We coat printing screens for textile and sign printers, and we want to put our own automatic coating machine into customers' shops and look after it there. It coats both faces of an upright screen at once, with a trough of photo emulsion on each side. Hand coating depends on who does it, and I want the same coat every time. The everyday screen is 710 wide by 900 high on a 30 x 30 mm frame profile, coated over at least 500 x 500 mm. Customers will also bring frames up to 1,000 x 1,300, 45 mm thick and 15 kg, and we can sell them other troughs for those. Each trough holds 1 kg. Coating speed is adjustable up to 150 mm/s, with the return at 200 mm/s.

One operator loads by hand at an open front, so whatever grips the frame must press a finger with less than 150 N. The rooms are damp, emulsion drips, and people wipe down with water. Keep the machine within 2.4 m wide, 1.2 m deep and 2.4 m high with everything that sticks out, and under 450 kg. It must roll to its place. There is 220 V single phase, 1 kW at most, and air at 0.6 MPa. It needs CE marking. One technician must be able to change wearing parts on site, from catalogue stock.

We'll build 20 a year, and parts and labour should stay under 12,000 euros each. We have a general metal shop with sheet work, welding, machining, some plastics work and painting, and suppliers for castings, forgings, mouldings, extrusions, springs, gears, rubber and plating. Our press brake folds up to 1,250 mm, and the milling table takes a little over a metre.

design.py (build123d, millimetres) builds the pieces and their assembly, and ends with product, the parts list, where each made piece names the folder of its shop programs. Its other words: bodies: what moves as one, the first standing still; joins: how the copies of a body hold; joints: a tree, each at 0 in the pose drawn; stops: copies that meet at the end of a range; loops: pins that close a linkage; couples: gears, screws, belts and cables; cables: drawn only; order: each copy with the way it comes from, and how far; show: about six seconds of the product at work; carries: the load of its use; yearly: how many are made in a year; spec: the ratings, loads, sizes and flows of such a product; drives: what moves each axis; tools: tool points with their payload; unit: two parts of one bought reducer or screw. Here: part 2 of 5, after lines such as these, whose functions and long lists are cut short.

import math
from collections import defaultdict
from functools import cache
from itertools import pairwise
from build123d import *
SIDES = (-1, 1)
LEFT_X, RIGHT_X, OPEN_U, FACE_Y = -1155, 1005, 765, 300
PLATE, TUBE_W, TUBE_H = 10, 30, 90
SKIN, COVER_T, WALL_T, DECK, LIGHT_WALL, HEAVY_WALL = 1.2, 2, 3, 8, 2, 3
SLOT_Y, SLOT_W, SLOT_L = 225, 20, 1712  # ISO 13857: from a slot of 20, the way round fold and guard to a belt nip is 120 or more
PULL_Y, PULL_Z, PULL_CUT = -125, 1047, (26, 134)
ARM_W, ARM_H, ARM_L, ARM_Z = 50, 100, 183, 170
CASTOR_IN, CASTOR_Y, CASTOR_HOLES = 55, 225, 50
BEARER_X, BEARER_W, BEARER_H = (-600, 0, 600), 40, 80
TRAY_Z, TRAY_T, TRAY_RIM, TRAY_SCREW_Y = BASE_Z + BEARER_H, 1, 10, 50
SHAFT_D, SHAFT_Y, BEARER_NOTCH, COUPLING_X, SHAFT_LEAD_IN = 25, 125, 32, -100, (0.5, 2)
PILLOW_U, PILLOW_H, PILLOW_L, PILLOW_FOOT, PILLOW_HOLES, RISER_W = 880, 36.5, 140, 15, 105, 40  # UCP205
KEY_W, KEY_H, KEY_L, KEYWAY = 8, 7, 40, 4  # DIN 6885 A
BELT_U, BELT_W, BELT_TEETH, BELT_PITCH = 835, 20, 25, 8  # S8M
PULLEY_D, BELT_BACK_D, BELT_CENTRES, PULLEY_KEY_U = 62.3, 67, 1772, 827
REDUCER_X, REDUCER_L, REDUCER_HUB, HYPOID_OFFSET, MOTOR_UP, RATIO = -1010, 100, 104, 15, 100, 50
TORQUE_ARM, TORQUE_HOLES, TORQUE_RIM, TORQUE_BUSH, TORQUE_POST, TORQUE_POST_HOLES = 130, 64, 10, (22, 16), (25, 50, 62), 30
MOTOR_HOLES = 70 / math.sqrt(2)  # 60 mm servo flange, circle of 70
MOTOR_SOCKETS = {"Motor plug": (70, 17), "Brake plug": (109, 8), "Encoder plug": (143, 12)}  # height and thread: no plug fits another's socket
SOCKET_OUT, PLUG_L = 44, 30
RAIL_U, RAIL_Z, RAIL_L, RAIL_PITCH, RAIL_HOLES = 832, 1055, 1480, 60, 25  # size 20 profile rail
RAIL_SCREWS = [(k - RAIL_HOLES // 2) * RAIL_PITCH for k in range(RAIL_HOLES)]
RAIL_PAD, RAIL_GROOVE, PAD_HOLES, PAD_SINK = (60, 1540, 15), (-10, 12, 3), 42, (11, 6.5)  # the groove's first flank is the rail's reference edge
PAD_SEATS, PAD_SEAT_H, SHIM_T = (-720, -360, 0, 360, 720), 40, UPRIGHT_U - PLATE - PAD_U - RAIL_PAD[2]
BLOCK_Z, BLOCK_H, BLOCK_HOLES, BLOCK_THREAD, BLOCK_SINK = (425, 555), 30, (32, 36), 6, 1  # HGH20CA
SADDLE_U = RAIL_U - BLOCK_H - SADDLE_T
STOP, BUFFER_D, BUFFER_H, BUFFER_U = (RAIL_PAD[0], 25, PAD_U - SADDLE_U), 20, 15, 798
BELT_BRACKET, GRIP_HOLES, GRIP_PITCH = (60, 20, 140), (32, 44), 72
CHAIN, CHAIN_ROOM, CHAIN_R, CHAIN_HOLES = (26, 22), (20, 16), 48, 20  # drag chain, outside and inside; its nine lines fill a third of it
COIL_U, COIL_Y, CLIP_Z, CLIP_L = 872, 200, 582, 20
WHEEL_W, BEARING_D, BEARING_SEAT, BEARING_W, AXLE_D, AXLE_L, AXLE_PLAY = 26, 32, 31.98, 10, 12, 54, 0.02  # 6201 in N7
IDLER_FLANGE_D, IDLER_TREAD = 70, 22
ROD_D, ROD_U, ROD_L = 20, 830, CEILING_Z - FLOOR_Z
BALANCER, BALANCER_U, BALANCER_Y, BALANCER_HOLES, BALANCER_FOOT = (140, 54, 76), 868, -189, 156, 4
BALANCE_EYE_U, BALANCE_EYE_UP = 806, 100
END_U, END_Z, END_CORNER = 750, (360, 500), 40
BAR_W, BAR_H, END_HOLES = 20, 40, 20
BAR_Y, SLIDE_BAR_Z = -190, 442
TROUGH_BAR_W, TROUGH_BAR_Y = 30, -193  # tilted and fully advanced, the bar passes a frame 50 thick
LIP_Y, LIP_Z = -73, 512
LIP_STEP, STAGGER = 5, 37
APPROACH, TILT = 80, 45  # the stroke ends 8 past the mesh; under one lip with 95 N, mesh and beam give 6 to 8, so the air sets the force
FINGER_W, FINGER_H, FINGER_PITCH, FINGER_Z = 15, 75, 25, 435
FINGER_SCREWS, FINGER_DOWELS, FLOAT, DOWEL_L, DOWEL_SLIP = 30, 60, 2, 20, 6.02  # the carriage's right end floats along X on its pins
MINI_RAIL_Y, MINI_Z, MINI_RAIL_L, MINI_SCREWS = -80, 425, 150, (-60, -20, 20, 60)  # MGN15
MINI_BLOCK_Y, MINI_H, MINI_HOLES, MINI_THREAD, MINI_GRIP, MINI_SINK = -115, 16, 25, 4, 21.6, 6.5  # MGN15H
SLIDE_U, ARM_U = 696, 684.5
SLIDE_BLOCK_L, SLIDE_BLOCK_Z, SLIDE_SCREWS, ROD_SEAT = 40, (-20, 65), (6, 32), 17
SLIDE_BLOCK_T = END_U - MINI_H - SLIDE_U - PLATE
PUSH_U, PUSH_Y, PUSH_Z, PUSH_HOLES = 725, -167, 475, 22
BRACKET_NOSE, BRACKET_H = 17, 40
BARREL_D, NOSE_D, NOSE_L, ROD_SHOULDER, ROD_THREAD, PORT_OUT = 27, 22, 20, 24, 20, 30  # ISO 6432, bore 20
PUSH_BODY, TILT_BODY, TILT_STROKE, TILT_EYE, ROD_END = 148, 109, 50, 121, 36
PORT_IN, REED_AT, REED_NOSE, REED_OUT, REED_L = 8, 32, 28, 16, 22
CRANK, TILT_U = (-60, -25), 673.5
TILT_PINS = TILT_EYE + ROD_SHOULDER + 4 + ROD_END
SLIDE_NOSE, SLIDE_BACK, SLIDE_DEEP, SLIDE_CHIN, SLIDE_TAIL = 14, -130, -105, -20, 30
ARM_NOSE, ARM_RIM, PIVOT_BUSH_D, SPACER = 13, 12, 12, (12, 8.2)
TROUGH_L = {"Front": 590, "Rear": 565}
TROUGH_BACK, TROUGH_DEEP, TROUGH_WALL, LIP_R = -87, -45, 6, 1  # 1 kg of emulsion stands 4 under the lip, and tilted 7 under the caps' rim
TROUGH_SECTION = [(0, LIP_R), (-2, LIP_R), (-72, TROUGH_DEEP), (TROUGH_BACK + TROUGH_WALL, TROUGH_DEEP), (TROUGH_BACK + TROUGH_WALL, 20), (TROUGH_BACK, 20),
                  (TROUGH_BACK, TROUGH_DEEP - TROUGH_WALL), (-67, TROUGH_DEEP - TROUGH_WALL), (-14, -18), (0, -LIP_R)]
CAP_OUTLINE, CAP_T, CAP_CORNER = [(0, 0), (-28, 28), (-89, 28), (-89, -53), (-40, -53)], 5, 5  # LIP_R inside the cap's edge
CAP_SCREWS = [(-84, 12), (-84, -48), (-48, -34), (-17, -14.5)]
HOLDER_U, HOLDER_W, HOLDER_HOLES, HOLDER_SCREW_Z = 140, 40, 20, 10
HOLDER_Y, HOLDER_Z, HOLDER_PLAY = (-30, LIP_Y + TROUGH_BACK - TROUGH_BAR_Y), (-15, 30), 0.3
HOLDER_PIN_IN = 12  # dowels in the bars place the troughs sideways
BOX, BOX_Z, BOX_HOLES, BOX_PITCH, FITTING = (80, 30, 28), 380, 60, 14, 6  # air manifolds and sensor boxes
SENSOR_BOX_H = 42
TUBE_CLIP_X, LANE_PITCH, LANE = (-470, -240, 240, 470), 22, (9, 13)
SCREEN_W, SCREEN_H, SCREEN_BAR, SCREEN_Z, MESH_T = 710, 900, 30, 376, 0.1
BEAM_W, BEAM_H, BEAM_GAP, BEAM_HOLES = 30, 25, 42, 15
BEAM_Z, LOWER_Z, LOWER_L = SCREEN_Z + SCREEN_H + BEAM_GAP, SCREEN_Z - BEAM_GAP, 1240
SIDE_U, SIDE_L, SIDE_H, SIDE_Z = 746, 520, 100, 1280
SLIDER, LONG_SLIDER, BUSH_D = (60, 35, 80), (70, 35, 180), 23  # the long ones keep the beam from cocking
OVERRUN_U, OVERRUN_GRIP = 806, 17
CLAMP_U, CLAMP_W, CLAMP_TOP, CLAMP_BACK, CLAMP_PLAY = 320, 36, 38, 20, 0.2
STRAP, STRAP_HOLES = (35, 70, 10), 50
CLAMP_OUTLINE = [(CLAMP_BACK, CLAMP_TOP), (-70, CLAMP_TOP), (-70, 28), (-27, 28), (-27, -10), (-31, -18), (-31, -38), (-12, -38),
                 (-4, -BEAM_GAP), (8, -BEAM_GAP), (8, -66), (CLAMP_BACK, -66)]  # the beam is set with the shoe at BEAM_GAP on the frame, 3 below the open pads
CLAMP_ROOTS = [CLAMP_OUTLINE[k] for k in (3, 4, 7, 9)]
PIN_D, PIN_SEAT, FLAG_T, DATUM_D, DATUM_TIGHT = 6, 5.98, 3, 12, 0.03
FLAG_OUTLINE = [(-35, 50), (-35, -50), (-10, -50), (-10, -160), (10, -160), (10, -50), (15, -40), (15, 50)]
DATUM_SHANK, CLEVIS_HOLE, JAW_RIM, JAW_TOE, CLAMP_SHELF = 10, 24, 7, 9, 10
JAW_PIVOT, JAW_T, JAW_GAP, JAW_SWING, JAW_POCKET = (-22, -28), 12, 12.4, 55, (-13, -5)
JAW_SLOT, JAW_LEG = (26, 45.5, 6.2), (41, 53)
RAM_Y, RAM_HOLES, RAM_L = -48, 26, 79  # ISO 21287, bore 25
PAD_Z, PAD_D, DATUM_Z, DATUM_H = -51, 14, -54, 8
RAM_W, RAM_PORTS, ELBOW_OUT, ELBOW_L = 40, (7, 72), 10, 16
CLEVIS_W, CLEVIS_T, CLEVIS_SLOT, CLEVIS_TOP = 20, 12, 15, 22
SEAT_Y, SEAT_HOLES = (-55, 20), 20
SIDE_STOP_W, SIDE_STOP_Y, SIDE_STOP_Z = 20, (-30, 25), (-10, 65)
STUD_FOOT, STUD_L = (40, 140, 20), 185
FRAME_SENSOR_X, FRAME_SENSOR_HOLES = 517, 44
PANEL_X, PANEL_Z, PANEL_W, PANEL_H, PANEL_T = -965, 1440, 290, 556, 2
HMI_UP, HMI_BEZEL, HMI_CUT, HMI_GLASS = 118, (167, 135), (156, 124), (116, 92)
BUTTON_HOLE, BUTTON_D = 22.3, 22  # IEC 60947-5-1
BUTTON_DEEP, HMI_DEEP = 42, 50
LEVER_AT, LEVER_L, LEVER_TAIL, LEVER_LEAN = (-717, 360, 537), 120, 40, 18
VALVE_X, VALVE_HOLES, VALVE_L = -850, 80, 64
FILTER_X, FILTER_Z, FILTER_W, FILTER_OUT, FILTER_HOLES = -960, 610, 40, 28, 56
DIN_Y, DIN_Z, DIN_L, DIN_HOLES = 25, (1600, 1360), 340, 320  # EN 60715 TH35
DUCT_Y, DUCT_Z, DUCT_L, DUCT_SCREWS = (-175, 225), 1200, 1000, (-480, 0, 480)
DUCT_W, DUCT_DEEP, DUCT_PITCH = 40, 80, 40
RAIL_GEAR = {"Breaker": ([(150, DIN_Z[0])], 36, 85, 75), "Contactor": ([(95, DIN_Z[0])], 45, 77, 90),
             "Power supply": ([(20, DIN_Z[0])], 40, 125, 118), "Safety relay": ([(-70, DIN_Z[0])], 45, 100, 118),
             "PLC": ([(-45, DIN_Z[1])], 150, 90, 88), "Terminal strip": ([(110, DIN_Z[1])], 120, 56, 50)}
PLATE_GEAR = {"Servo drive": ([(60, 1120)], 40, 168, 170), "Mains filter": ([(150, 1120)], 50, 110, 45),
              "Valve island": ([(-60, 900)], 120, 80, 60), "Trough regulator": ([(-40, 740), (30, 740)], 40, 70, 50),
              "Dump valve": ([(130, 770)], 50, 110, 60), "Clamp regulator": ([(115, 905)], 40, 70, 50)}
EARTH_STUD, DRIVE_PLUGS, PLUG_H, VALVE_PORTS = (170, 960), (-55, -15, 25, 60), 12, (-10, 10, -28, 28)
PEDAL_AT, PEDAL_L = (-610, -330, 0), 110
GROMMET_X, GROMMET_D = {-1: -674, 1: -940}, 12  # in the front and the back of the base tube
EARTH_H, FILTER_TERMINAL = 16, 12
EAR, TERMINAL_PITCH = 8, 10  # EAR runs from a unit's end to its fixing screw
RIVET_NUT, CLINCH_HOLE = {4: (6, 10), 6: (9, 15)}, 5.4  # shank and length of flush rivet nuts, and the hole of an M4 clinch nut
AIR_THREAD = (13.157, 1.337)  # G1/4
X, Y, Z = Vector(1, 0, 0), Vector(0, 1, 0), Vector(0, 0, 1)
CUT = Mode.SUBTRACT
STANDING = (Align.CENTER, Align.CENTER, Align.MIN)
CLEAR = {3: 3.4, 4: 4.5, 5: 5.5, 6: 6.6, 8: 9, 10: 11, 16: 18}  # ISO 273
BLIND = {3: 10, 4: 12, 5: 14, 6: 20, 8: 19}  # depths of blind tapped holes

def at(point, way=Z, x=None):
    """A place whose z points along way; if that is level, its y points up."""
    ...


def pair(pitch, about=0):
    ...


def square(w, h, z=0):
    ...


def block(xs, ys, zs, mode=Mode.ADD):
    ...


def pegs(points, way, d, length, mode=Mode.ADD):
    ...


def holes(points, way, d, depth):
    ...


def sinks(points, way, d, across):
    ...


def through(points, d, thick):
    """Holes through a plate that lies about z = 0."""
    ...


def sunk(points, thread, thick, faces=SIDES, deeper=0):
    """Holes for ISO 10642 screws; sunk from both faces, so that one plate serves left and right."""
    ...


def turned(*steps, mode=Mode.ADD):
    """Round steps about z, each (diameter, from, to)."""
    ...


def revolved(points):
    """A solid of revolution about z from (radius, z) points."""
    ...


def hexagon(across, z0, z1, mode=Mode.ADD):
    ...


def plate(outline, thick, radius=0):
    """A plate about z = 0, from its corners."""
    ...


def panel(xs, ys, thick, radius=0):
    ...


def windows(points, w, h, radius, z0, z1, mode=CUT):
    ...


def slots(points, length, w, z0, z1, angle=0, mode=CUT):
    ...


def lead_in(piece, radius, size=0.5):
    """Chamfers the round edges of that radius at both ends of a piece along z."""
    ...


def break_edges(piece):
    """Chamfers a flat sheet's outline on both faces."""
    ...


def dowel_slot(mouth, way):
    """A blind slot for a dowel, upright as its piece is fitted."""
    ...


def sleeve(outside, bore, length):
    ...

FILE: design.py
def beam(length, taps=(), wide=BAR_W, dowels=()):
    with BuildPart() as p:
        Box(length, wide, BAR_H)
        for s in SIDES:
            holes([(s * length / 2, 0, z) for z in pair(END_HOLES)], X * -s, 6, BLIND[6])
        for x in taps:
            holes([(x, wide / 2, 0)], -Y, 4, BLIND[4])
        for x in dowels:
            holes([(x, 0, BAR_H / 2)], -Z, PIN_SEAT, HOLDER_PIN_IN)
    return p.part


@cache
def make_tie_beam():
    return beam(2 * END_U, TUBE_CLIP_X + pair(BOX_HOLES))


@cache
def make_front_slide_beam():
    return beam(2 * SLIDE_U)


@cache
def make_rear_slide_beam():
    return beam(2 * (SLIDE_U - STAGGER))


@cache
def make_front_trough_bar():
    return beam(2 * ARM_U, wide=TROUGH_BAR_W, dowels=pair(2 * HOLDER_U))


@cache
def make_rear_trough_bar():
    return beam(2 * (ARM_U - STAGGER), wide=TROUGH_BAR_W, dowels=pair(2 * HOLDER_U))


@cache
def make_cylinder_bracket():
    with BuildPart() as p:
        panel((-BRACKET_NOSE, END_U - PUSH_U), pair(BRACKET_H), PLATE, 1)
        through([(0, 0)], NOSE_D + 0.5, PLATE)
        holes([(END_U - PUSH_U, y, 0) for y in pair(PUSH_HOLES)], -X, 5, BLIND[5])
    return p.part


def slide_block(thick):
    """Sits on a guide block, carries the slide plate and takes the piston rod from either side."""
    with BuildPart() as p:
        block(pair(SLIDE_BLOCK_L), SLIDE_BLOCK_Z, (0, thick))
        holes(square(MINI_HOLES, MINI_HOLES), Z, CLEAR[3], thick)
        holes(square(MINI_HOLES, MINI_HOLES, thick), -Z, MINI_SINK, thick - MINI_GRIP)
        holes([(0, y, thick) for y in SLIDE_SCREWS], -Z, 6, BLIND[6])
        for s in SIDES:
            holes([(s * SLIDE_BLOCK_L / 2, PUSH_Z - MINI_Z, END_U - MINI_H - PUSH_U)], X * -s, 8, ROD_SEAT)
    return p.part


@cache
def make_front_slide_block():
    return slide_block(SLIDE_BLOCK_T)


@cache
def make_rear_slide_block():
    return slide_block(SLIDE_BLOCK_T + STAGGER)


@cache
def make_slide_plate():
    """About the tilt pivot; its tail takes the tilt cylinder's eye."""
    eye = (CRANK[0], CRANK[1] - TILT_PINS)
    (back, front), neck, foot = pair(SLIDE_TAIL, eye[0]), SLIDE_DEEP - SLIDE_TAIL, eye[1] - SLIDE_TAIL / 2
    with BuildPart() as p:
        plate([(SLIDE_NOSE, BAR_H / 2), (SLIDE_BACK, BAR_H / 2), (SLIDE_BACK, SLIDE_DEEP), (2 * eye[0] - SLIDE_CHIN, SLIDE_DEEP), (back, neck),
               (back, foot), (front, foot), (front, neck), (SLIDE_CHIN, SLIDE_DEEP), (SLIDE_NOSE, -SLIDE_TAIL)], PLATE, 6)
        through([(0, 0)], 8, PLATE)
        through([eye], 6, PLATE)
        through([(MINI_BLOCK_Y - LIP_Y, MINI_Z + z - LIP_Z) for z in SLIDE_SCREWS], CLEAR[6], PLATE)
        sunk([(BAR_Y - LIP_Y, z - LIP_Z) for z in pair(END_HOLES, SLIDE_BAR_Z)], 6, PLATE)
    return p.part


@cache
def make_tilt_arm():
    tail, lug = TROUGH_BAR_Y - TROUGH_BAR_W / 2 - LIP_Y, [(CRANK[0] + s * ARM_RIM, CRANK[1] - ARM_RIM) for s in SIDES]
    with BuildPart() as p:
        plate([(ARM_NOSE, BAR_H / 2), (tail, BAR_H / 2), (tail, -BAR_H / 2), *lug, (ARM_NOSE, -ARM_RIM)], PLATE, 6)
        through([(0, 0)], PIVOT_BUSH_D, PLATE)
        for s in SIDES:
            sinks([(0, 0, s * PLATE / 2)], Z * -s, PIVOT_BUSH_D, PIVOT_BUSH_D + 1)
        through([CRANK], 6, PLATE)
        sunk([(TROUGH_BAR_Y - LIP_Y, z) for z in pair(END_HOLES)], 6, PLATE)
    return p.part


def trough_section():
    """The extrusion with its milled and polished lip, which is round about the tilt axis."""
    with BuildSketch() as section:
        Polygon(*TROUGH_SECTION, align=None)
        Circle(LIP_R)
    return section.sketch


def trough(length):
    with BuildPart() as p:
        extrude(trough_section(), length / 2, both=True)
        for s in SIDES:
            holes([(x, y, s * length / 2) for x, y in CAP_SCREWS], Z * -s, 3, BLIND[3])
            holes([(TROUGH_BACK, HOLDER_SCREW_Z, z) for z in pair(HOLDER_HOLES, s * HOLDER_U)], X, CLEAR[5], TROUGH_WALL)
    return p.part


@cache
def make_front_trough():
    return trough(TROUGH_L["Front"])


@cache
def make_rear_trough():
    return trough(TROUGH_L["Rear"])


@cache
def make_trough_cap():  # its nose is flush with the lip, its slope lies on the mesh at full tilt, and the filled trough stands on its foot
    with BuildPart() as p:
        with BuildSketch() as outline:
            Polygon(*CAP_OUTLINE, align=None)
            fillet(outline.vertices().sort_by(Axis.X)[:-1], CAP_CORNER)
            offset(amount=LIP_R)
        extrude(amount=CAP_T / 2, both=True)
        through(CAP_SCREWS, CLEAR[3], CAP_T)
    return p.part


@cache
def make_trough_holder():
    with BuildPart() as p:
        block(pair(HOLDER_W), HOLDER_Y, HOLDER_Z)
        fillet(p.edges().filter_by(Axis.Z), 2)
        block(pair(HOLDER_W), (-TROUGH_BAR_W / 2 - HOLDER_PLAY, TROUGH_BAR_W / 2), (HOLDER_Z[0], BAR_H / 2), CUT)
        holes([(0, HOLDER_Y[0], 0)], Y, 8, 15)
        holes([(0, 0, HOLDER_Z[1])], -Z, CLEAR[6], HOLDER_Z[1] - BAR_H / 2)
        holes([(x, HOLDER_Y[1], HOLDER_SCREW_Z) for x in pair(HOLDER_HOLES)], -Y, 5, BLIND[5])
    return p.part


# Clamp beam, lower bar and clamps


@cache
def make_clamp_beam():
    with BuildPart() as p:
        Box(2 * SIDE_U, BEAM_W, BEAM_H)
        for s in SIDES:
            holes([(s * SIDE_U, y, 0) for y in pair(BEAM_HOLES)], X * -s, 5, BLIND[5])
        holes([(x, 0, BEAM_H / 2) for x in pair(FRAME_SENSOR_HOLES, FRAME_SENSOR_X)], -Z, 4, BLIND[4])
    return p.part


@cache
def make_side_plate():
    with BuildPart() as p:
        panel(pair(SIDE_L), pair(SIDE_H), PLATE, 3)
        break_edges(p)
        through([(f * SLOT_Y, k * FINGER_PITCH) for f in SIDES for k in (-1, 0, 1)], CLEAR[8], PLATE)
        through([(f * SLOT_Y, -FINGER_PITCH / 2) for f in SIDES], DOWEL_SLIP, PLATE)
        sunk([(y, BEAM_Z - SIDE_Z) for y in pair(BEAM_HOLES)], 5, PLATE, faces=[1])
    return p.part


@cache
def make_beam_finger():
    thick = SADDLE_U - SIDE_U - PLATE
    with BuildPart() as p:
        Box(FINGER_W, FINGER_H, thick)
        through([(0, k * FINGER_PITCH) for k in (-1, 0, 1)], CLEAR[8], thick)
        through([(0, y) for y in pair(FINGER_PITCH)], PIN_SEAT, thick)
    return p.part


def slider_block(length, wide, high):
    """About its rod, level with the side plate's middle."""
    nose, foot = SADDLE_U - ROD_U, -SLIDER[2] / 2
    block((nose, nose + length), pair(wide), (foot, foot + high))
    holes([(0, 0, foot)], Z, BUSH_D, high)
    for z, way in ((foot, Z), (foot + high, -Z)):
        sinks([(0, 0, z)], way, BUSH_D, BUSH_D + 1)
    holes([(nose, 0, z) for z in (-FINGER_PITCH, 0)], X, 8, 22)
    holes([(nose, 0, -FINGER_PITCH / 2)], X, PIN_SEAT, DOWEL_L / 2)
    dowel_slot((nose, 0, FINGER_PITCH / 2), X)


@cache
def make_slider():
    with BuildPart() as p:
        slider_block(*SLIDER)
        holes([(OVERRUN_U - ROD_U, SLIDER[1] / 2, z) for z in pair(FINGER_PITCH)], -Y, 4, BLIND[4])
    return p.part


@cache
def make_long_slider():
    with BuildPart() as p:
        slider_block(*LONG_SLIDER)
        holes([(SADDLE_U - ROD_U, 0, FINGER_PITCH)], X, 8, ROD_U - SADDLE_U)
        holes([(BALANCE_EYE_U - ROD_U, LONG_SLIDER[1] / 2, BALANCE_EYE_UP)], -Y, 8, LONG_SLIDER[1])
    return p.part


@cache
def make_sensing_bar():
    with BuildPart() as p:
        plate(FLAG_OUTLINE, FLAG_T, 2)
        through([(0, k * FINGER_PITCH) for k in (-1, 0, 1)], CLEAR[8], FLAG_T)
    return p.part


@cache
def make_lower_bar():
    with BuildPart() as p:
        Box(LOWER_L, BEAM_W, BEAM_H)
        through([(x, 0) for x in BEARER_X[::2]], 17, BEAM_H)
        through([(x, 0) for s in SIDES for x in pair(SEAT_HOLES, s * CLAMP_U)], CLEAR[6], BEAM_H)
    return p.part


@cache
def make_stud_foot():
    with BuildPart() as p:
        Box(*STUD_FOOT)
        through([(0, 0)], 16, STUD_FOOT[2])
        through([(0, f * TRAY_SCREW_Y) for f in SIDES], CLEAR[6], STUD_FOOT[2])
    return p.part


@cache
def make_frame_seat():
    with BuildPart() as p:
        block(pair(CLAMP_W), SEAT_Y, (BEAM_H / 2, 12 - DATUM_Z))
        fillet(p.edges().filter_by(Axis.Z), 2)
        block(pair(CLAMP_W), (SEAT_Y[0], DATUM_H), (BEAM_GAP, 12 - DATUM_Z), CUT)
        holes([(x, 0, BEAM_H / 2) for x in pair(SEAT_HOLES)], Z, 6, BLIND[6])
        holes([(0, DATUM_H, -DATUM_Z)], Y, PIN_D, DATUM_SHANK + 2)
    return p.part


@cache
def make_side_stop():  # slides on the lower bar, and is set so that the screen stands in the middle
    with BuildPart() as p:
        block(pair(SIDE_STOP_W), SIDE_STOP_Y, SIDE_STOP_Z)
        fillet(p.edges().filter_by(Axis.Z), 2)
        block(pair(SIDE_STOP_W), (-BEAM_W / 2 - HOLDER_PLAY, BEAM_W / 2), (SIDE_STOP_Z[0], BEAM_H / 2), CUT)
        holes([(0, SIDE_STOP_Y[0], 0)], Y, 8, -SIDE_STOP_Y[0] - BEAM_W / 2)
    return p.part


def clamp_outline():
    with BuildSketch(Plane.XY.offset(-CLAMP_W / 2)) as outline:
        Polygon(*CLAMP_OUTLINE, align=None)
        fillet([v for v in outline.vertices() if (round(v.X), round(v.Y)) in CLAMP_ROOTS], 6)
    return outline.sketch


@cache
def make_clamp_body():
    """Its outline lies in x (toward the back) and y (up); the beam runs along z."""
    with BuildPart() as p:
        extrude(clamp_outline(), CLAMP_W)
        block((-BEAM_W / 2, BEAM_W), (-BEAM_H / 2, BEAM_H / 2 + CLAMP_PLAY), pair(CLAMP_W), CUT)
        with BuildSketch(Plane.XZ.offset(-JAW_POCKET[1])):
            with Locations((JAW_POCKET[0] - 15, 0)):
                SlotCenterToCenter(30, JAW_GAP)
        extrude(amount=40, mode=CUT)
        through([JAW_PIVOT], PIN_SEAT, CLAMP_W)
        holes([(RAM_Y, CLAMP_TOP, 0)], -Y, CLEVIS_HOLE, CLAMP_SHELF)
        holes([(RAM_Y + x, CLAMP_TOP, z) for x, z, _ in square(RAM_HOLES, RAM_HOLES)], -Y, 4, CLAMP_SHELF)
        holes([(CLAMP_BACK, y, 0) for y in pair(STRAP_HOLES)], -X, 6, BLIND[6])
        holes([(DATUM_H, DATUM_Z, 0)], X, PIN_D, DATUM_SHANK + 2)
    return p.part


@cache
def make_clamp_strap():  # closes the body round the beam; its knob draws the body's web against the beam's face, and bends nothing
    with BuildPart() as p:
        Box(*STRAP)
        through([(0, y) for y in pair(STRAP_HOLES)], CLEAR[6], STRAP[2])
        through([(0, 0)], 8, STRAP[2])
    return p.part


@cache
def make_jaw():
    """A bell crank about its pivot."""
    near, far, wide = JAW_SLOT
    drop = PAD_Z - JAW_PIVOT[1]
    with BuildPart() as p:
        plate([(JAW_RIM, JAW_RIM), (-JAW_LEG[1], JAW_RIM), (-JAW_LEG[1], drop - JAW_TOE), (-JAW_LEG[0], drop - JAW_TOE),
               (-JAW_LEG[0], -JAW_RIM), (JAW_RIM, -JAW_RIM)], JAW_T, 5.5)
        through([(0, 0)], PIN_D + 0.1, JAW_T)
        slots([(-(near + far) / 2, 0)], far - near + wide, wide, *pair(JAW_T))
        holes([(-JAW_LEG[1], drop, 0)], X, 6, JAW_LEG[1] - JAW_LEG[0])
    return p.part


@cache
def make_clevis():
    with BuildPart() as p:
        block(pair(CLEVIS_W), pair(CLEVIS_T), (-JAW_RIM, CLEVIS_TOP))
        fillet(p.edges().filter_by(Axis.Z), 1)
        block(pair(JAW_GAP), pair(CLEVIS_T), (-JAW_RIM, CLEVIS_SLOT), CUT)
        holes([(-CLEVIS_W / 2, 0, 0)], X, PIN_SEAT, CLEVIS_W)
        holes([(0, 0, CLEVIS_TOP)], -Z, 6, CLEVIS_TOP - CLEVIS_SLOT)
    return p.part


@cache
def make_datum_pin():
    with BuildPart() as p:
        turned((DATUM_D, -DATUM_H, 0), (PIN_D + DATUM_TIGHT, 0, DATUM_SHANK))
        chamfer(p.edges().filter_by(GeomType.CIRCLE).sort_by(Axis.Z)[-1], 0.5)
    return p.part


@cache
def make_rod_end_spacer():
    return sleeve(*SPACER, 3)


@cache
def make_eye_spacer():
    return sleeve(*SPACER, 12.5)


# Standard parts


@cache
def make_cap_screw(d, length):  # ISO 4762
    head, key = {3: (5.5, 2.5), 4: (7, 3), 5: (8.5, 4), 6: (10, 5), 8: (13, 6), 10: (16, 8)}[d]
    with BuildPart() as p:
        turned((d, -length, 0), (head, 0, d))
        hexagon(key, 0.45 * d, d, CUT)
    return p.part


@cache
def make_button_screw(d, length):  # ISO 7380
    with BuildPart() as p:
        revolved([(0, -length), (d / 2, -length), (d / 2, 0), (0.95 * d, 0), (0.95 * d, 0.1 * d), (0.4 * d, 0.55 * d), (0, 0.55 * d)])
        hexagon(0.6 * d, 0.2 * d, 0.55 * d, CUT)
    return p.part


@cache
def make_sunk_screw(d, length):  # ISO 10642
    with BuildPart() as p:
        revolved([(0, -length), (d / 2, -length), (d / 2, -0.62 * d), (1.12 * d, 0), (0, 0)])
        hexagon(d - 2, -0.44 * d, 0, CUT)
    return p.part


@cache
def make_hex_screw(d, length):  # ISO 4017
    across, high = {8: (13, 5.3)}[d]
    with BuildPart() as p:
        turned((d, -length, 0))
        hexagon(across, 0, high)
    return p.part


@cache
def make_set_screw(d, length):  # ISO 4026
    with BuildPart() as p:
        turned((d, -length, 0))
        hexagon(d / 2, -0.4 * length, 0, CUT)
    return p.part


@cache
def make_shoulder_screw(d, length):  # ISO 7379, about its shoulder
    with BuildPart() as p:
        turned((d - 2, -d - 3, 0), (d, 0, length), (1.5 * d + 1, length, length + 0.75 * d - 0.5))
        hexagon(d / 2, length + 2, length + d, CUT)
    return p.part


@cache
def make_nut(d, across, high):
    with BuildPart() as p:
        hexagon(across, 0, high)
        turned((d, 0, high), mode=CUT)
    return p.part


@cache
def make_lock_nut():  # ISO 7040 M10
    with BuildPart() as p:
        hexagon(16, 0, 8.4)
        turned((15, 8.4, 11.4))
        turned((10, 0, 11.4), mode=CUT)
    return p.part


@cache
def make_pin(d, z0, z1):
    with BuildPart() as p:
        turned((d, z0, z1))
        lead_in(p, d / 2, 0.6)
    return p.part


@cache
def make_ring(outside, bore, length):
    return sleeve(outside, bore, length)


@cache
def make_open_ring(outside, bore, thick, mouth):
    with BuildPart() as p:
        turned((outside, 0, thick))
        turned((bore, 0, thick), mode=CUT)
        block((0, outside), pair(mouth), (0, thick), CUT)
    return p.part


@cache
def make_clinch_nut():
    with BuildPart() as p:
        turned((CLINCH_HOLE, -0.9, 0), (7.9, 0, 2))
        turned((4, -0.9, 2), mode=CUT)
    return p.part


@cache
def make_rivet_nut(d):  # with a plain bore, and without the bead that setting raises behind the wall
    shank, length = RIVET_NUT[d]
    with BuildPart() as p:
        revolved([(0, -length), (shank / 2, -length), (shank / 2, -0.5), (shank / 2 + 0.5, 0), (0, 0)])
        turned((d, -length, 0), mode=CUT)
    return p.part


@cache
def make_flanged_bush():
    with BuildPart() as p:
        turned((PIVOT_BUSH_D, -9, 0), (18, 0, 1))
        turned((10.05, -9, 1), mode=CUT)
    return p.part


@cache
def make_eye_bolt(d, shank, eye, outside, high):  # DIN 580
    with BuildPart() as p:
        turned((d, -shank, 0), (eye, 0, 0.7 * d))
        with Locations(at((0, 0, high - outside / 2 + 1), Y, X)):
            Torus((outside + eye) / 4, (outside - eye) / 4 - 1)
    return p.part


@cache
def make_foot(d, high):
    with BuildPart() as p:
        revolved([(0, 0), (d / 2, 0), (d / 2, 4), (d / 4, 14), (11, 18), (0, 18)])
        hexagon(22, 18, 30)
        turned((16, 30, high))
    return p.part


@cache
def make_castor_fork():
    with BuildPart() as p:
        windows([(0, 0)], 70, 70, 6, -4, 0, Mode.ADD)
        holes(square(CASTOR_HOLES, CASTOR_HOLES), -Z, CLEAR[6], 4)
        turned((52, -20, -4))
        for s in SIDES:
            block((-18, 28), (s * 15, s * 18), (-68, -18))
        pegs([(18, -15, -58)], Y, 10, 30)
    return p.part


@cache
def make_castor_wheel():
    with BuildPart() as p:
        pegs([(18, -14.9, -58)], Y, 65, 29.8)
        fillet(p.edges().filter_by(GeomType.CIRCLE), 4)
        holes([(18, -15, -58)], Y, 10, 30)
    return p.part


@cache
def make_arm_cap():
    with BuildPart() as p:
        windows([(0, 0)], ARM_W, ARM_H, 2 * HEAVY_WALL, 0, 2, Mode.ADD)
        windows([(0, 0)], ARM_W - 2 * HEAVY_WALL, ARM_H - 2 * HEAVY_WALL, HEAVY_WALL, -7, 0, Mode.ADD)
        windows([(0, 0)], ARM_W - 10, ARM_H - 10, 1, -7, 0)
    return p.part


@cache
def make_pull():
    w, h = PULL_CUT
    with BuildPart() as p:
        windows([(0, 0)], w + 10, h + 10, 4, 0, 3, Mode.ADD)
        windows([(0, 0)], w - 0.2, h - 0.2, 2, -20, 0, Mode.ADD)
        block(pair(w + 1), pair(60), (-COVER_T - 3, -COVER_T))
        windows([(0, 0)], w - 3, h - 3, 1, -18.5, 3)
    return p.part


@cache
def make_knob(stud):
    """A lobed knob about the tip of its M8 stud."""
    with BuildPart() as p:
        turned((30, stud + 5, stud + 18))
        with Locations((0, 0, stud + 5)), PolarLocations(18, 6):
            Cylinder(5, 13, align=STANDING, mode=CUT)
        turned((8, 0, stud), (16, stud, stud + 5))
    return p.part


# Bought units of the lift


def keyed_bore(x0, x1):
    holes([(x0, 0, 0)], X, SHAFT_D, x1 - x0)
    block((x0, x1), pair(KEY_W), (0, SHAFT_D / 2 + 3.3), CUT)


@cache
def make_key():
    with BuildPart() as p:
        slots([(0, 0)], KEY_L, KEY_W, 0, KEY_H, mode=Mode.ADD)
    return p.part


@cache
def make_coupling():
    """A slit sleeve with four clamping screws; it is tightened once the carriage is level, before the drip tray goes in."""
    with BuildPart() as p:
        turned((45, *pair(75)))
        turned((SHAFT_D, *pair(75)), mode=CUT)
        lead_in(p, SHAFT_D / 2)
        block((0, 23), pair(1.6), pair(75), CUT)
        screws = [(17, 6, z) for middle in pair(38) for z in pair(17, middle)]
        holes(screws, Y, 10.5, 17)
        pegs(screws, Y, 8.5, 5)
    return p.part


@cache
def make_drive_pulley():
    with BuildPart() as p:
        with BuildSketch(Plane.YZ):
            Circle(PULLEY_D / 2)
            with PolarLocations(PULLEY_D / 2 - 0.3, BELT_TEETH):
                Circle(2.6, mode=CUT)
        extrude(amount=IDLER_TREAD / 2, both=True)
        pegs([(-WHEEL_W / 2, 0, 0), (IDLER_TREAD / 2, 0, 0)], X, IDLER_FLANGE_D, 2)
        pegs([(WHEEL_W / 2, 0, 0)], X, 50, 16)
        keyed_bore(-13, 29)
        holes([(21, 0, 25)], -Z, 6, 12)
    return p.part


@cache
def make_belt():
    with BuildPart() as p:
        with BuildSketch(Plane.YZ):
            with Locations((0, BELT_CENTRES / 2)):
                SlotCenterToCenter(BELT_CENTRES, BELT_BACK_D, rotation=90)
                SlotCenterToCenter(BELT_CENTRES, PULLEY_D, rotation=90, mode=CUT)
        extrude(amount=BELT_W / 2, both=True)
    return p.part


@cache
def make_belt_clamp():
    with BuildPart() as p:
        block(pair(45), pair(66), (0, 12))
        holes(square(*GRIP_HOLES), Z, CLEAR[5], 12)
    return p.part


@cache
def make_pillow_block():
    with BuildPart() as p:
        block(pair(38), pair(PILLOW_L), (-PILLOW_H, PILLOW_FOOT - PILLOW_H))
        pegs([(-12, 0, 0)], X, 69, 24)
        holes([(-19, 0, 0)], X, 36, 38)
        holes([(-5.05, 0, 0)], X, 44.1, 10.1)
        holes([(0, y, -PILLOW_H) for y in pair(PILLOW_HOLES)], Z, 12, PILLOW_FOOT)
    return p.part


@cache
def make_pillow_insert():
    with BuildPart() as p:
        pegs([(-14, 0, 0)], X, 35, 34)
        pegs([(-5, 0, 0)], X, 44, 10)
        holes([(-14, 0, 0)], X, SHAFT_D, 34)
        holes([(16, 0, 18)], -Z, 6, 8)
    return p.part


@cache
def make_reducer_case():
    with BuildPart() as p:
        block(pair(REDUCER_L), pair(92), (-44, 60))
        fillet(p.edges().filter_by(Axis.X).group_by(Axis.Z)[-1], 10)
        block(pair(60), pair(60, HYPOID_OFFSET), (45, MOTOR_UP))
        holes([(-REDUCER_L / 2, y, z) for y, z, _ in square(TORQUE_HOLES, TORQUE_HOLES)], X, 6, 14)
        holes([(-REDUCER_L / 2, 0, 0)], X, 40.1, REDUCER_L)
        holes([(-30.1, 0, 0)], X, 82, 60.2)
        holes([(0, HYPOID_OFFSET, 20)], Z, 20.1, MOTOR_UP)
        holes([(0, HYPOID_OFFSET, 61.9)], Z, 32.1, 28.2)
        holes([(0, HYPOID_OFFSET, MOTOR_UP)], -Z, 50, 4)
        holes([(x, y + HYPOID_OFFSET, MOTOR_UP) for x, y, _ in square(MOTOR_HOLES, MOTOR_HOLES)], -Z, 5, 12)
    return p.part


@cache
def make_reducer_wheel():
    with BuildPart() as p:
        pegs([(-REDUCER_HUB / 2, 0, 0)], X, 40, REDUCER_HUB)
        pegs([(-30, 0, 0)], X, 78, 19)
        pegs([(20, 0, 0)], X, 52, 10)
        keyed_bore(*pair(REDUCER_HUB))
    return p.part


@cache
def make_reducer_pinion():
    with BuildPart() as p:
        turned((20, 22, 95), (32, 62, 90))
        turned((14, 68, 95), mode=CUT)
        block((0, 9.3), pair(5), (68, 95), CUT)
    return p.part


@cache
def make_servo_stator():
    """Flange, winding, brake and encoder in a row, with their three sockets."""
    with BuildPart() as p:
        block(pair(60), pair(60), (8, 160))
        chamfer(p.edges().filter_by(Axis.Z), 17)
        block(pair(60), pair(60), (0, 8))
        turned((50, -3, 0))
        for z, d in MOTOR_SOCKETS.values():
            block(pair(d + 6), (-SOCKET_OUT, -30), pair(d + 6, z))
            holes([(0, -SOCKET_OUT, z)], Y, d, 10)
        holes(square(MOTOR_HOLES, MOTOR_HOLES), Z, CLEAR[5], 8)
        turned((14.1, -3, 152), (31, 19.9, 90.1), (46, 105, 113), (32, 140, 146), mode=CUT)
    return p.part


@cache
def make_servo_rotor():
    """Keyed shaft, magnets, brake disc and encoder disc."""
    with BuildPart() as p:
        turned((14, -30, 150), (30, 20, 90), (44, 106, 112), (30, 142, 144))
        block((0, 9), pair(5), (-28, -8))
    return p.part


@cache
def make_motor_plug(name):  # IEC 61076-2
    _, d = MOTOR_SOCKETS[name]
    with BuildPart() as p:
        turned((d, -8, 0), (d + 4, 0, 10), (d + 2, 10, 24), (d - 1, 24, PLUG_L))
        block(pair(2), (d / 2 - 2, d / 2), (-8, -2), CUT)  # its keyway
    return p.part


def rail(w, h, length, screws, thread, head, grip):
    with BuildPart() as p:
        block(pair(w), pair(length), (0, h))
        for s in SIDES:
            block((s * w / 2, s * 0.4 * w), pair(length), (0.55 * h, 0.75 * h), CUT)
        holes([(0, y, 0) for y in screws], Z, CLEAR[thread], h)
        holes([(0, y, grip) for y in screws], Z, head, h)
    return p.part


def runner(w, h, size, pattern, thread, depth):
    """The block of a rail w by h, about the rail's foot."""
    with BuildPart() as p:
        block(pair(size[0]), pair(size[1]), (4.5, size[2]))
        block(pair(w + 0.1), pair(size[1]), (0, h + 0.05), CUT)
        for s in SIDES:
            block((s * 0.6 * w, s * (0.4 * w + 0.05)), pair(size[1]), (0.55 * h + 0.05, 0.75 * h - 0.05))
        holes(square(*pattern, size[2]), -Z, thread, depth)
    return p.part


@cache
def make_lift_rail():
    return rail(20, 17.5, RAIL_L, RAIL_SCREWS, 5, 9.5, 9)


@cache
def make_lift_block():
    return runner(20, 17.5, (44, 77.5, BLOCK_H), BLOCK_HOLES, 5, BLOCK_THREAD)


@cache
def make_approach_rail():
    return rail(15, 10, MINI_RAIL_L, MINI_SCREWS, 3, 6, 5.5)


@cache
def make_approach_block():
    return runner(15, 10, (32, 58.8, MINI_H), (MINI_HOLES, MINI_HOLES), 3, MINI_THREAD)


@cache
def make_shim():
    with BuildPart() as p:
        Box(RAIL_PAD[0], PAD_SEAT_H, SHIM_T)
        through([(x, 0) for x in pair(PAD_HOLES)], CLEAR[6], SHIM_T)
    return p.part

@cache
def make_balancer():
    """Two drums of a constant-force spring in one case; the rope leaves through its foot."""
    length, wide, high = BALANCER
    with BuildPart() as p:
        block(pair(length), pair(wide), (0, high))
        fillet(p.edges().filter_by(Axis.Y).group_by(Axis.Z)[-1], 30)
        block(pair(BALANCER_HOLES + 14), pair(wide), (0, BALANCER_FOOT))
        holes([(x, 0, 0) for x in pair(BALANCER_HOLES)], Z, CLEAR[5], BALANCER_FOOT)
    return p.part


@cache
def make_buffer():
    with BuildPart() as p:
        turned((6, -10, 0), (BUFFER_D, 0, BUFFER_H))
    return p.part


@cache
def make_guide_rod(d, thread):  # ordered to the height that the welded frame has
    with BuildPart() as p:
        turned((d, 0, ROD_L))
        lead_in(p, d / 2)
        turned((thread, 0, 2.5 * thread), (thread, ROD_L - 2.5 * thread, ROD_L), mode=CUT)
    return p.part


def sensor_case(w, h, deep, pitch, thread, grip):
    """A block with two sunk fixing holes along y."""
    windows([(0, 0)], w, h, 2, 0, deep, Mode.ADD)
    holes([(0, y, 0) for y in pair(pitch)], Z, CLEAR[thread], deep)
    holes([(0, y, grip) for y in pair(pitch)], Z, 2 * thread, deep)


@cache
def make_sensor(*sizes):
    with BuildPart() as p:
        sensor_case(*sizes)
    return p.part


@cache
def make_overrun_switch():
    """Case, head and the roller lever that a saddle's upper edge lifts."""
    pivot, roller = (-42, 12), (-58, 34)
    with BuildPart() as p:
        sensor_case(30, 60, 25, FINGER_PITCH, 4, OVERRUN_GRIP)
        block((-10, 3), (-50, -30), (3, 21))
        pegs([(3, *pivot)], X, 8, 5)
        with BuildSketch(Plane.YZ.offset(5)):
            SlotCenterPoint((Vector(pivot) + Vector(roller)) / 2, roller, 9)
        extrude(amount=3)
        pegs([(8, *roller)], X, 14, 6)
    return p.part


# Air cylinders


def barrel(body, stroke):
    """ISO 6432 about the nose's shoulder, with a flow control and a reed switch at each end on +x."""
    turned((BARREL_D, -16, 0), (22, -body, 0), (BARREL_D, -body, 16 - body), (NOSE_D, 0, NOSE_L))
    pegs([(0, 0, -PORT_IN), (0, 0, PORT_IN - body)], X, 11, PORT_OUT)
    for z in (REED_AT - body, -REED_NOSE):
        block((10, REED_OUT), pair(6), pair(REED_L, z))
    turned((8.1, -20, NOSE_L), (20, -32 - stroke, -20), mode=CUT)


@cache
def make_approach_cylinder():
    with BuildPart() as p:
        barrel(PUSH_BODY, APPROACH)
    return p.part


@cache
def make_tilt_cylinder():
    with BuildPart() as p:
        barrel(TILT_BODY, TILT_STROKE)
        block(pair(20), pair(16), (-TILT_EYE, -TILT_BODY))
        pegs([(0, -8, -TILT_EYE)], Y, 20, 16)
        holes([(0, -8, -TILT_EYE)], Y, 8.05, 16)
    return p.part


@cache
def make_piston_rod(stroke):
    with BuildPart() as p:
        turned((19.9, -32 - stroke, -20 - stroke), (8, -20 - stroke, ROD_SHOULDER + ROD_THREAD))
    return p.part


@cache
def make_rod_end():  # ISO 8139
    with BuildPart() as p:
        pegs([(0, -6, 0)], Y, 24, 12)
        turned((11.5, -ROD_END, -8))
        hexagon(13, -ROD_END, 6 - ROD_END)
        holes([(0, -6, 0)], Y, 8.05, 12)
        turned((8, -ROD_END, 19 - ROD_END), mode=CUT)
    return p.part


@cache
def make_clamp_cylinder():
    with BuildPart() as p:
        windows([(0, 0)], RAM_W, RAM_W, 5, 0, RAM_L, Mode.ADD)
        with PolarLocations(RAM_W / 2, 3, 180, 270):
            Box(8, 6, RAM_L, align=STANDING, mode=CUT)
        holes([(0, RAM_W / 2, z) for z in RAM_PORTS], -Y, 5, 6)
        holes(square(RAM_HOLES, RAM_HOLES), Z, CLEAR[4], RAM_L)
        turned((10.1, 0, 12), (25, 12, 67), mode=CUT)
    return p.part


@cache
def make_clamp_rod():
    """About its end. With the jaw on the frame, 2 of the stroke are left."""
    with BuildPart() as p:
        turned((10, 0, 58), (24.9, 58, 73))
        turned((6, 0, 12), mode=CUT)
    return p.part


@cache
def make_clamp_pad():
    with BuildPart() as p:
        turned((PAD_D, 0, 8), (6, 8, 52))
    return p.part


# Tube and cable fittings


@cache
def make_swivel_fitting(back):
    """A flow control with its needle screw, in a banjo: an elbow toward +x, or a tee where it reaches as far back."""
    with BuildPart() as p:
        turned((5, -5, 0), (7, 0, ELBOW_OUT + 8), (4, ELBOW_OUT + 8, ELBOW_OUT + 14))
        hexagon(8, 0, 3)
        pegs([(-back, 0, ELBOW_OUT)], X, 10, back + ELBOW_L)
    return p.part


def junction_block(high, rows):
    """A block with two sockets in each row at each end."""
    block(pair(BOX[0]), pair(high), (0, BOX[2]))
    holes([(x, 0, 0) for x in pair(BOX_HOLES)], Z, CLEAR[4], BOX[2])
    for s in SIDES:
        pegs([(s * BOX[0] / 2, y, z) for y in rows for z in pair(BOX_PITCH, BOX[2] / 2)], X * s, 9, FITTING)


@cache
def make_air_manifold():
    with BuildPart() as p:
        junction_block(BOX[1], pair(BOX_PITCH))
        pegs([((k - 1.5) * BOX_PITCH, -BOX[1] / 2, BOX[2] / 2) for k in range(4)], -Y, 9, FITTING)
    return p.part


@cache
def make_sensor_box():
    with BuildPart() as p:
        junction_block(SENSOR_BOX_H, (-BOX_PITCH, 0, BOX_PITCH))
    return p.part


@cache
def make_tube_clip():
    with BuildPart() as p:
        block(pair(12), pair(BAR_H - 2), (0, LANE[1] + 3))
        for y in pair(LANE_PITCH):
            block(pair(12), pair(LANE[0], y), (0, LANE[1]), CUT)
        holes([(0, 0, 0)], Z, CLEAR[4], LANE[1] + 3)
    return p.part


@cache
def make_stand_off(reach, bore, length=CLIP_L):
    """Holds a loom so far from a face."""
    with BuildPart() as p:
        block(pair(24), pair(length), (0, reach + 12))
        holes([(0, -length / 2, reach)], Y, bore, length)
        turned((CLEAR[4], 0, 4), (8, 4, reach + 12), mode=CUT)
    return p.part


@cache
def make_chain_end():
    """The drag chain's last link, above a tab with two holes."""
    wide, high = CHAIN
    link = (CLIP_L / 2, 1.5 * CLIP_L)
    with BuildPart() as p:
        block(pair(wide), link, (0, high))
        block(pair(CHAIN_ROOM[0]), link, pair(CHAIN_ROOM[1], high / 2), CUT)
        block(pair(CHAIN_HOLES + 10), pair(CLIP_L), (0, 3))
        holes([(x, 0, 0) for x in pair(CHAIN_HOLES)], Z, CLEAR[4], 3)
    return p.part


@cache
def make_grommet():
    with BuildPart() as p:
        turned((GROMMET_D + 4, 0, 3), (GROMMET_D, -LIGHT_WALL, 0), (GROMMET_D + 1.2, -LIGHT_WALL - 1.5, -LIGHT_WALL))
        turned((5, -LIGHT_WALL - 1.5, 3), mode=CUT)
    return p.part


# Controls


def panel_body():
    """The threaded barrel of a 22 mm panel unit, behind z = 0."""
    turned((BUTTON_D, -16, 0), (20, -BUTTON_DEEP, -16))


@cache
def make_push_button():
    with BuildPart() as p:
        panel_body()
        turned((29, 0, 9), (23, 9, 13))
        fillet(p.edges().sort_by(Axis.Z)[-1], 2)
    return p.part


@cache
def make_lamp():
    with BuildPart() as p:
        panel_body()
        turned((29, 0, 5), (26, 5, 16))
        fillet(p.edges().sort_by(Axis.Z)[-1], 8)
    return p.part


@cache
def make_emergency_stop():
    with BuildPart() as p:
        panel_body()
        turned((29, 0, 20), (40, 20, 34))
        fillet(p.edges().sort_by(Axis.Z)[-1], 6)
    return p.part


@cache
def make_selector(d=29):
    with BuildPart() as p:
        panel_body()
        turned((d, 0, 9))
        windows([(0, 0)], 7, d - 4, 2, 9, 22, Mode.ADD)
    return p.part


@cache
def make_inlet(d, bore):
    with BuildPart() as p:
        panel_body()
        hexagon(28, 0, 6)
        turned((d, 6, 28))
        turned((bore, 10, 28), mode=CUT)
    return p.part


@cache
def make_shut_off_valve():
    """About its ball, with the stem along z, the ports along y and the foot toward -x. A notch in its neck ends the quarter turn."""
    foot = FACE_Y - LEVER_AT[1]
    with BuildPart() as p:
        Box(32, 40, 32)
        pegs([(0, -VALVE_L / 2, 0)], Y, 22, VALVE_L)
        block((foot, 0), pair(20), pair(16))
        block((foot, foot + 3), pair(VALVE_HOLES + 2 * EAR), pair(32))
        turned((26, 16, 24))
        holes([(foot, y, 0) for y in pair(VALVE_HOLES)], X, CLEAR[4], 3)
        holes([(0, -VALVE_L / 2, 0)], Y, AIR_THREAD[0], 12)
        holes([(0, -VALVE_L / 2, 0)], Y, 8, VALVE_L)
        turned((20.1, *pair(16.1)), (12.1, 0, 24), mode=CUT)
        block((-2, 14), (-2, 14), (20, 24), CUT)
    return p.part


@cache
def make_valve_lever():
    """Plug, stop lug, stem and handle."""
    hub = LEVER_AT[0] - VALVE_X
    with BuildPart() as p:
        revolved([(0, -8), (10, -8), (10, 8), (6, 8), (6, hub - 28), (14, hub - 10), (14, hub + 12), (0, hub + 12)])
        holes([(0, -10, 0)], Y, 8, 20)
        block(pair(4), (0, 12), (20.5, 24))
        with Locations(Location((0, 0, hub), (LEVER_LEAN - 90, 0, 0))):
            Cone(10, 6, LEVER_L, align=STANDING)
        with Locations(Location((0, 0, hub), (90, 0, 0))):
            Cone(9, 5, LEVER_TAIL, align=STANDING)
    return p.part


@cache
def make_air_filter():  # outside, where it is read, set and drained
    """Bracket, body, bowl with its drain, knob and gauge."""
    with BuildPart() as p:
        block(pair(FILTER_HOLES + 2 * EAR), pair(30), (0, 3))
        block(pair(FILTER_W), pair(FILTER_W), (3, 50))
        for way, d, length in ((-Y, 36, 100), (-Y, 10, 112), (Y, 30, 60)):
            pegs([(0, 0, FILTER_OUT)], way, d, length)
        turned((36, 50, 64))
        holes([(x, 0, 0) for x in pair(FILTER_HOLES)], Z, CLEAR[4], 3)
    return p.part


@cache
def make_touch_panel():
    with BuildPart() as p:
        windows([(0, 0)], *HMI_BEZEL, 4, 0, 5, Mode.ADD)
        windows([(0, 0)], HMI_CUT[0] - 0.4, HMI_CUT[1] - 0.4, 2, -HMI_DEEP, 0, Mode.ADD)
        for x in pair(100):
            block(pair(12, x), pair(HMI_CUT[1] + 1.2), (-PANEL_T - 4, -PANEL_T))  # spring clips
        block(pair(HMI_GLASS[0]), pair(HMI_GLASS[1]), (2, 5), CUT)
    return p.part


@cache
def make_display():
    with BuildPart() as p:
        block(pair(HMI_GLASS[0]), pair(HMI_GLASS[1]), (2, 4.5))
    return p.part


@cache
def make_pedal():
    with BuildPart() as p:
        with BuildSketch(Plane.YZ):
            Polygon((-PEDAL_L / 2, 0), (PEDAL_L / 2, 0), (PEDAL_L / 2, 26), (35, 26), (-PEDAL_L / 2, 14), align=None)
        extrude(amount=34, both=True)
        fillet(p.edges().filter_by(Axis.Z), 6)
    return p.part


@cache
def make_din_rail():
    with BuildPart() as p:
        block(pair(DIN_L), pair(27), (0, 7.5))
        block(pair(DIN_L), pair(35), (6.5, 7.5))
        block(pair(DIN_L), pair(25), (1, 7.5), CUT)
        holes([(x, 0, 0) for x in pair(DIN_HOLES)], Z, CLEAR[4], 1)
    return p.part


@cache
def make_rail_unit(name):
    _, w, h, deep = RAIL_GEAR[name]
    with BuildPart() as p:
        block(pair(w), pair(h), (4.5, deep - 12))
        block(pair(w), pair(h - 30), (4.5, deep))
        block(pair(w), pair(35), (6.5, 7.5), CUT)
        block(pair(w), pair(33.8), (4.5, 6.5), CUT)
        count = w // 11
        holes([((k - (count - 1) / 2) * TERMINAL_PITCH, y, deep - 12) for k in range(count) for y in pair(h - 15)], -Z, 5, 4)  # terminals
    return p.part


@cache
def make_plate_unit(name):
    _, w, h, deep = PLATE_GEAR[name]
    with BuildPart() as p:
        block(pair(w), pair(h + 4 * EAR), (0, 3))
        block(pair(w), pair(h - 2 * FILTER_TERMINAL if name == "Mains filter" else h), (3, deep))
        holes([(0, y, 0) for y in pair(h + 2 * EAR)], Z, CLEAR[4], 3)
        if name == "Valve island":
            for k in (-1.5, -0.5, 0.5, 1.5):
                block(pair(2, k * w / 5), pair(h), (30, deep), CUT)
            pegs([(k * w / 5, y, deep) for k in range(-2, 3) for y in VALVE_PORTS[:2]], Z, 9, FITTING)
            pegs([(-2 * w / 5, y, deep) for y in VALVE_PORTS[2:]], Z, 9, FITTING)  # the clamp valve has twin outlets
        elif name == "Servo drive":
            for y in DRIVE_PLUGS:
                block(pair(16), pair(24, y), (deep, deep + PLUG_H))  # plugs
        elif name != "Mains filter":
            pegs([(0, h / 2 - 22, deep)], Z, 36, 14)  # gauge
    return p.part


@cache
def make_filter_terminal():
    _, w, _, deep = PLATE_GEAR["Mains filter"]
    with BuildPart() as p:
        block(pair(w - 6), pair(FILTER_TERMINAL), (3, deep - 3))
        holes([((k - 1.5) * TERMINAL_PITCH, 0, deep - 3) for k in range(4)], -Z, 5, 3)
    return p.part


@cache
def make_earth_stud(shank):
    """Foot, collar, a stack of ring lugs and their nut. One without a shank is welded on."""
    with BuildPart() as p:
        turned((4, -shank, 1), (12, 0, 1), (12, 6, 11), (5, 11, EARTH_H))
        hexagon(10, 1, 6)
        hexagon(8, 11, 15)
    return p.part


@cache
def make_duct():
    with BuildPart() as p:
        block(pair(DUCT_W), pair(DUCT_L), (0, DUCT_DEEP))
        block(pair(DUCT_W - 3), pair(DUCT_L), (2, DUCT_DEEP), CUT)
        with Locations((0, 0, 6)), GridLocations(1, DUCT_PITCH, 1, DUCT_L // DUCT_PITCH):
            Box(DUCT_W, 24, DUCT_DEEP, align=STANDING, mode=CUT)
        holes([(0, y, 0) for y in DUCT_SCREWS], Z, CLEAR[4], 2)
    return p.part


# The screen that is being coated


@cache
def make_screen_frame():
    with BuildPart() as p:
        block(pair(SCREEN_W), (-SCREEN_BAR, 0), (0, SCREEN_H))
        block(pair(SCREEN_W - 2 * SCREEN_BAR), (-SCREEN_BAR, 0), (SCREEN_BAR, SCREEN_H - SCREEN_BAR), CUT)
    return p.part


@cache
def make_mesh():
    with BuildPart() as p:
        block(pair(SCREEN_W - 40), (0, MESH_T), (20, SCREEN_H - 20))
    return p.part


# Where each copy goes, on which body, and in which order

PLACES, BODIES, JOINS, ORDER, JOINTS, STOPS, LOOPS, DRIVES = defaultdict(list), defaultdict(list, frame=[]), [], [], [], [], [], []
SIDE_NAME = {-1: "left", 1: "right"}
CLAMPS = ("left clamp", "right clamp", "lower clamp")
RAM_FITTINGS = {"left": [("Tee", 1), ("Tee", 1)], "right": [("Elbow", -1), ("Tee", 1)], "lower": [("Elbow", -1), ("Elbow", 1)]}


def add(piece, places, body="frame"):
    """Enters copies of a piece, at places or points, and gives their names."""
    names = []
    for place in places:
        PLACES[piece].append(place if isinstance(place, Location) else Location(place))
        names.append(f"{piece}-{len(PLACES[piece])}")
    BODIES[body] += names
    return names


def put(steps, names, *moves, **words):
    """A step of the order; the moves lead from the copies' place outward."""
    if len(moves) == 1:
        words |= {"from": list(moves[0].normalized()), "travel": moves[0].length}
    elif moves:
        words["path"] = [list(move) for move in moves]
    steps.append({"put": names, **words})
    return names


def fit(steps, piece, places, body, *moves, **words):
    return put(steps, add(piece, places, body), *moves, **words)


def screw(steps, piece, points, way, body="frame", travel=None, then=()):
    """Screws whose heads look along way; then holds their further moves out of the machine."""
    return fit(steps, piece, [at(p, way) for p in points], body, way * (travel or float(piece.rpartition("x")[2]) + 2), *then)


def group(steps, name, inner, *moves):
    steps.append({"group": name, "steps": inner})
    put(steps, ["@" + name], *moves)


def join(these, those, how):
    JOINS.extend([a, b, how] for a in these for b in those)


def joint(name, kind, on, moves, point, axis, **words):
    JOINTS.append({"name": name, "type": kind, "on": on, "moves": moves, "at": list(point), "axis": list(axis), **words})


def rivet_nuts(member, points, way, thread=4, travel=20):
    join(screw(ORDER, f"Rivet nut M{thread}", points, way, travel=travel), [member], "crimp")  # they are upset behind the wall
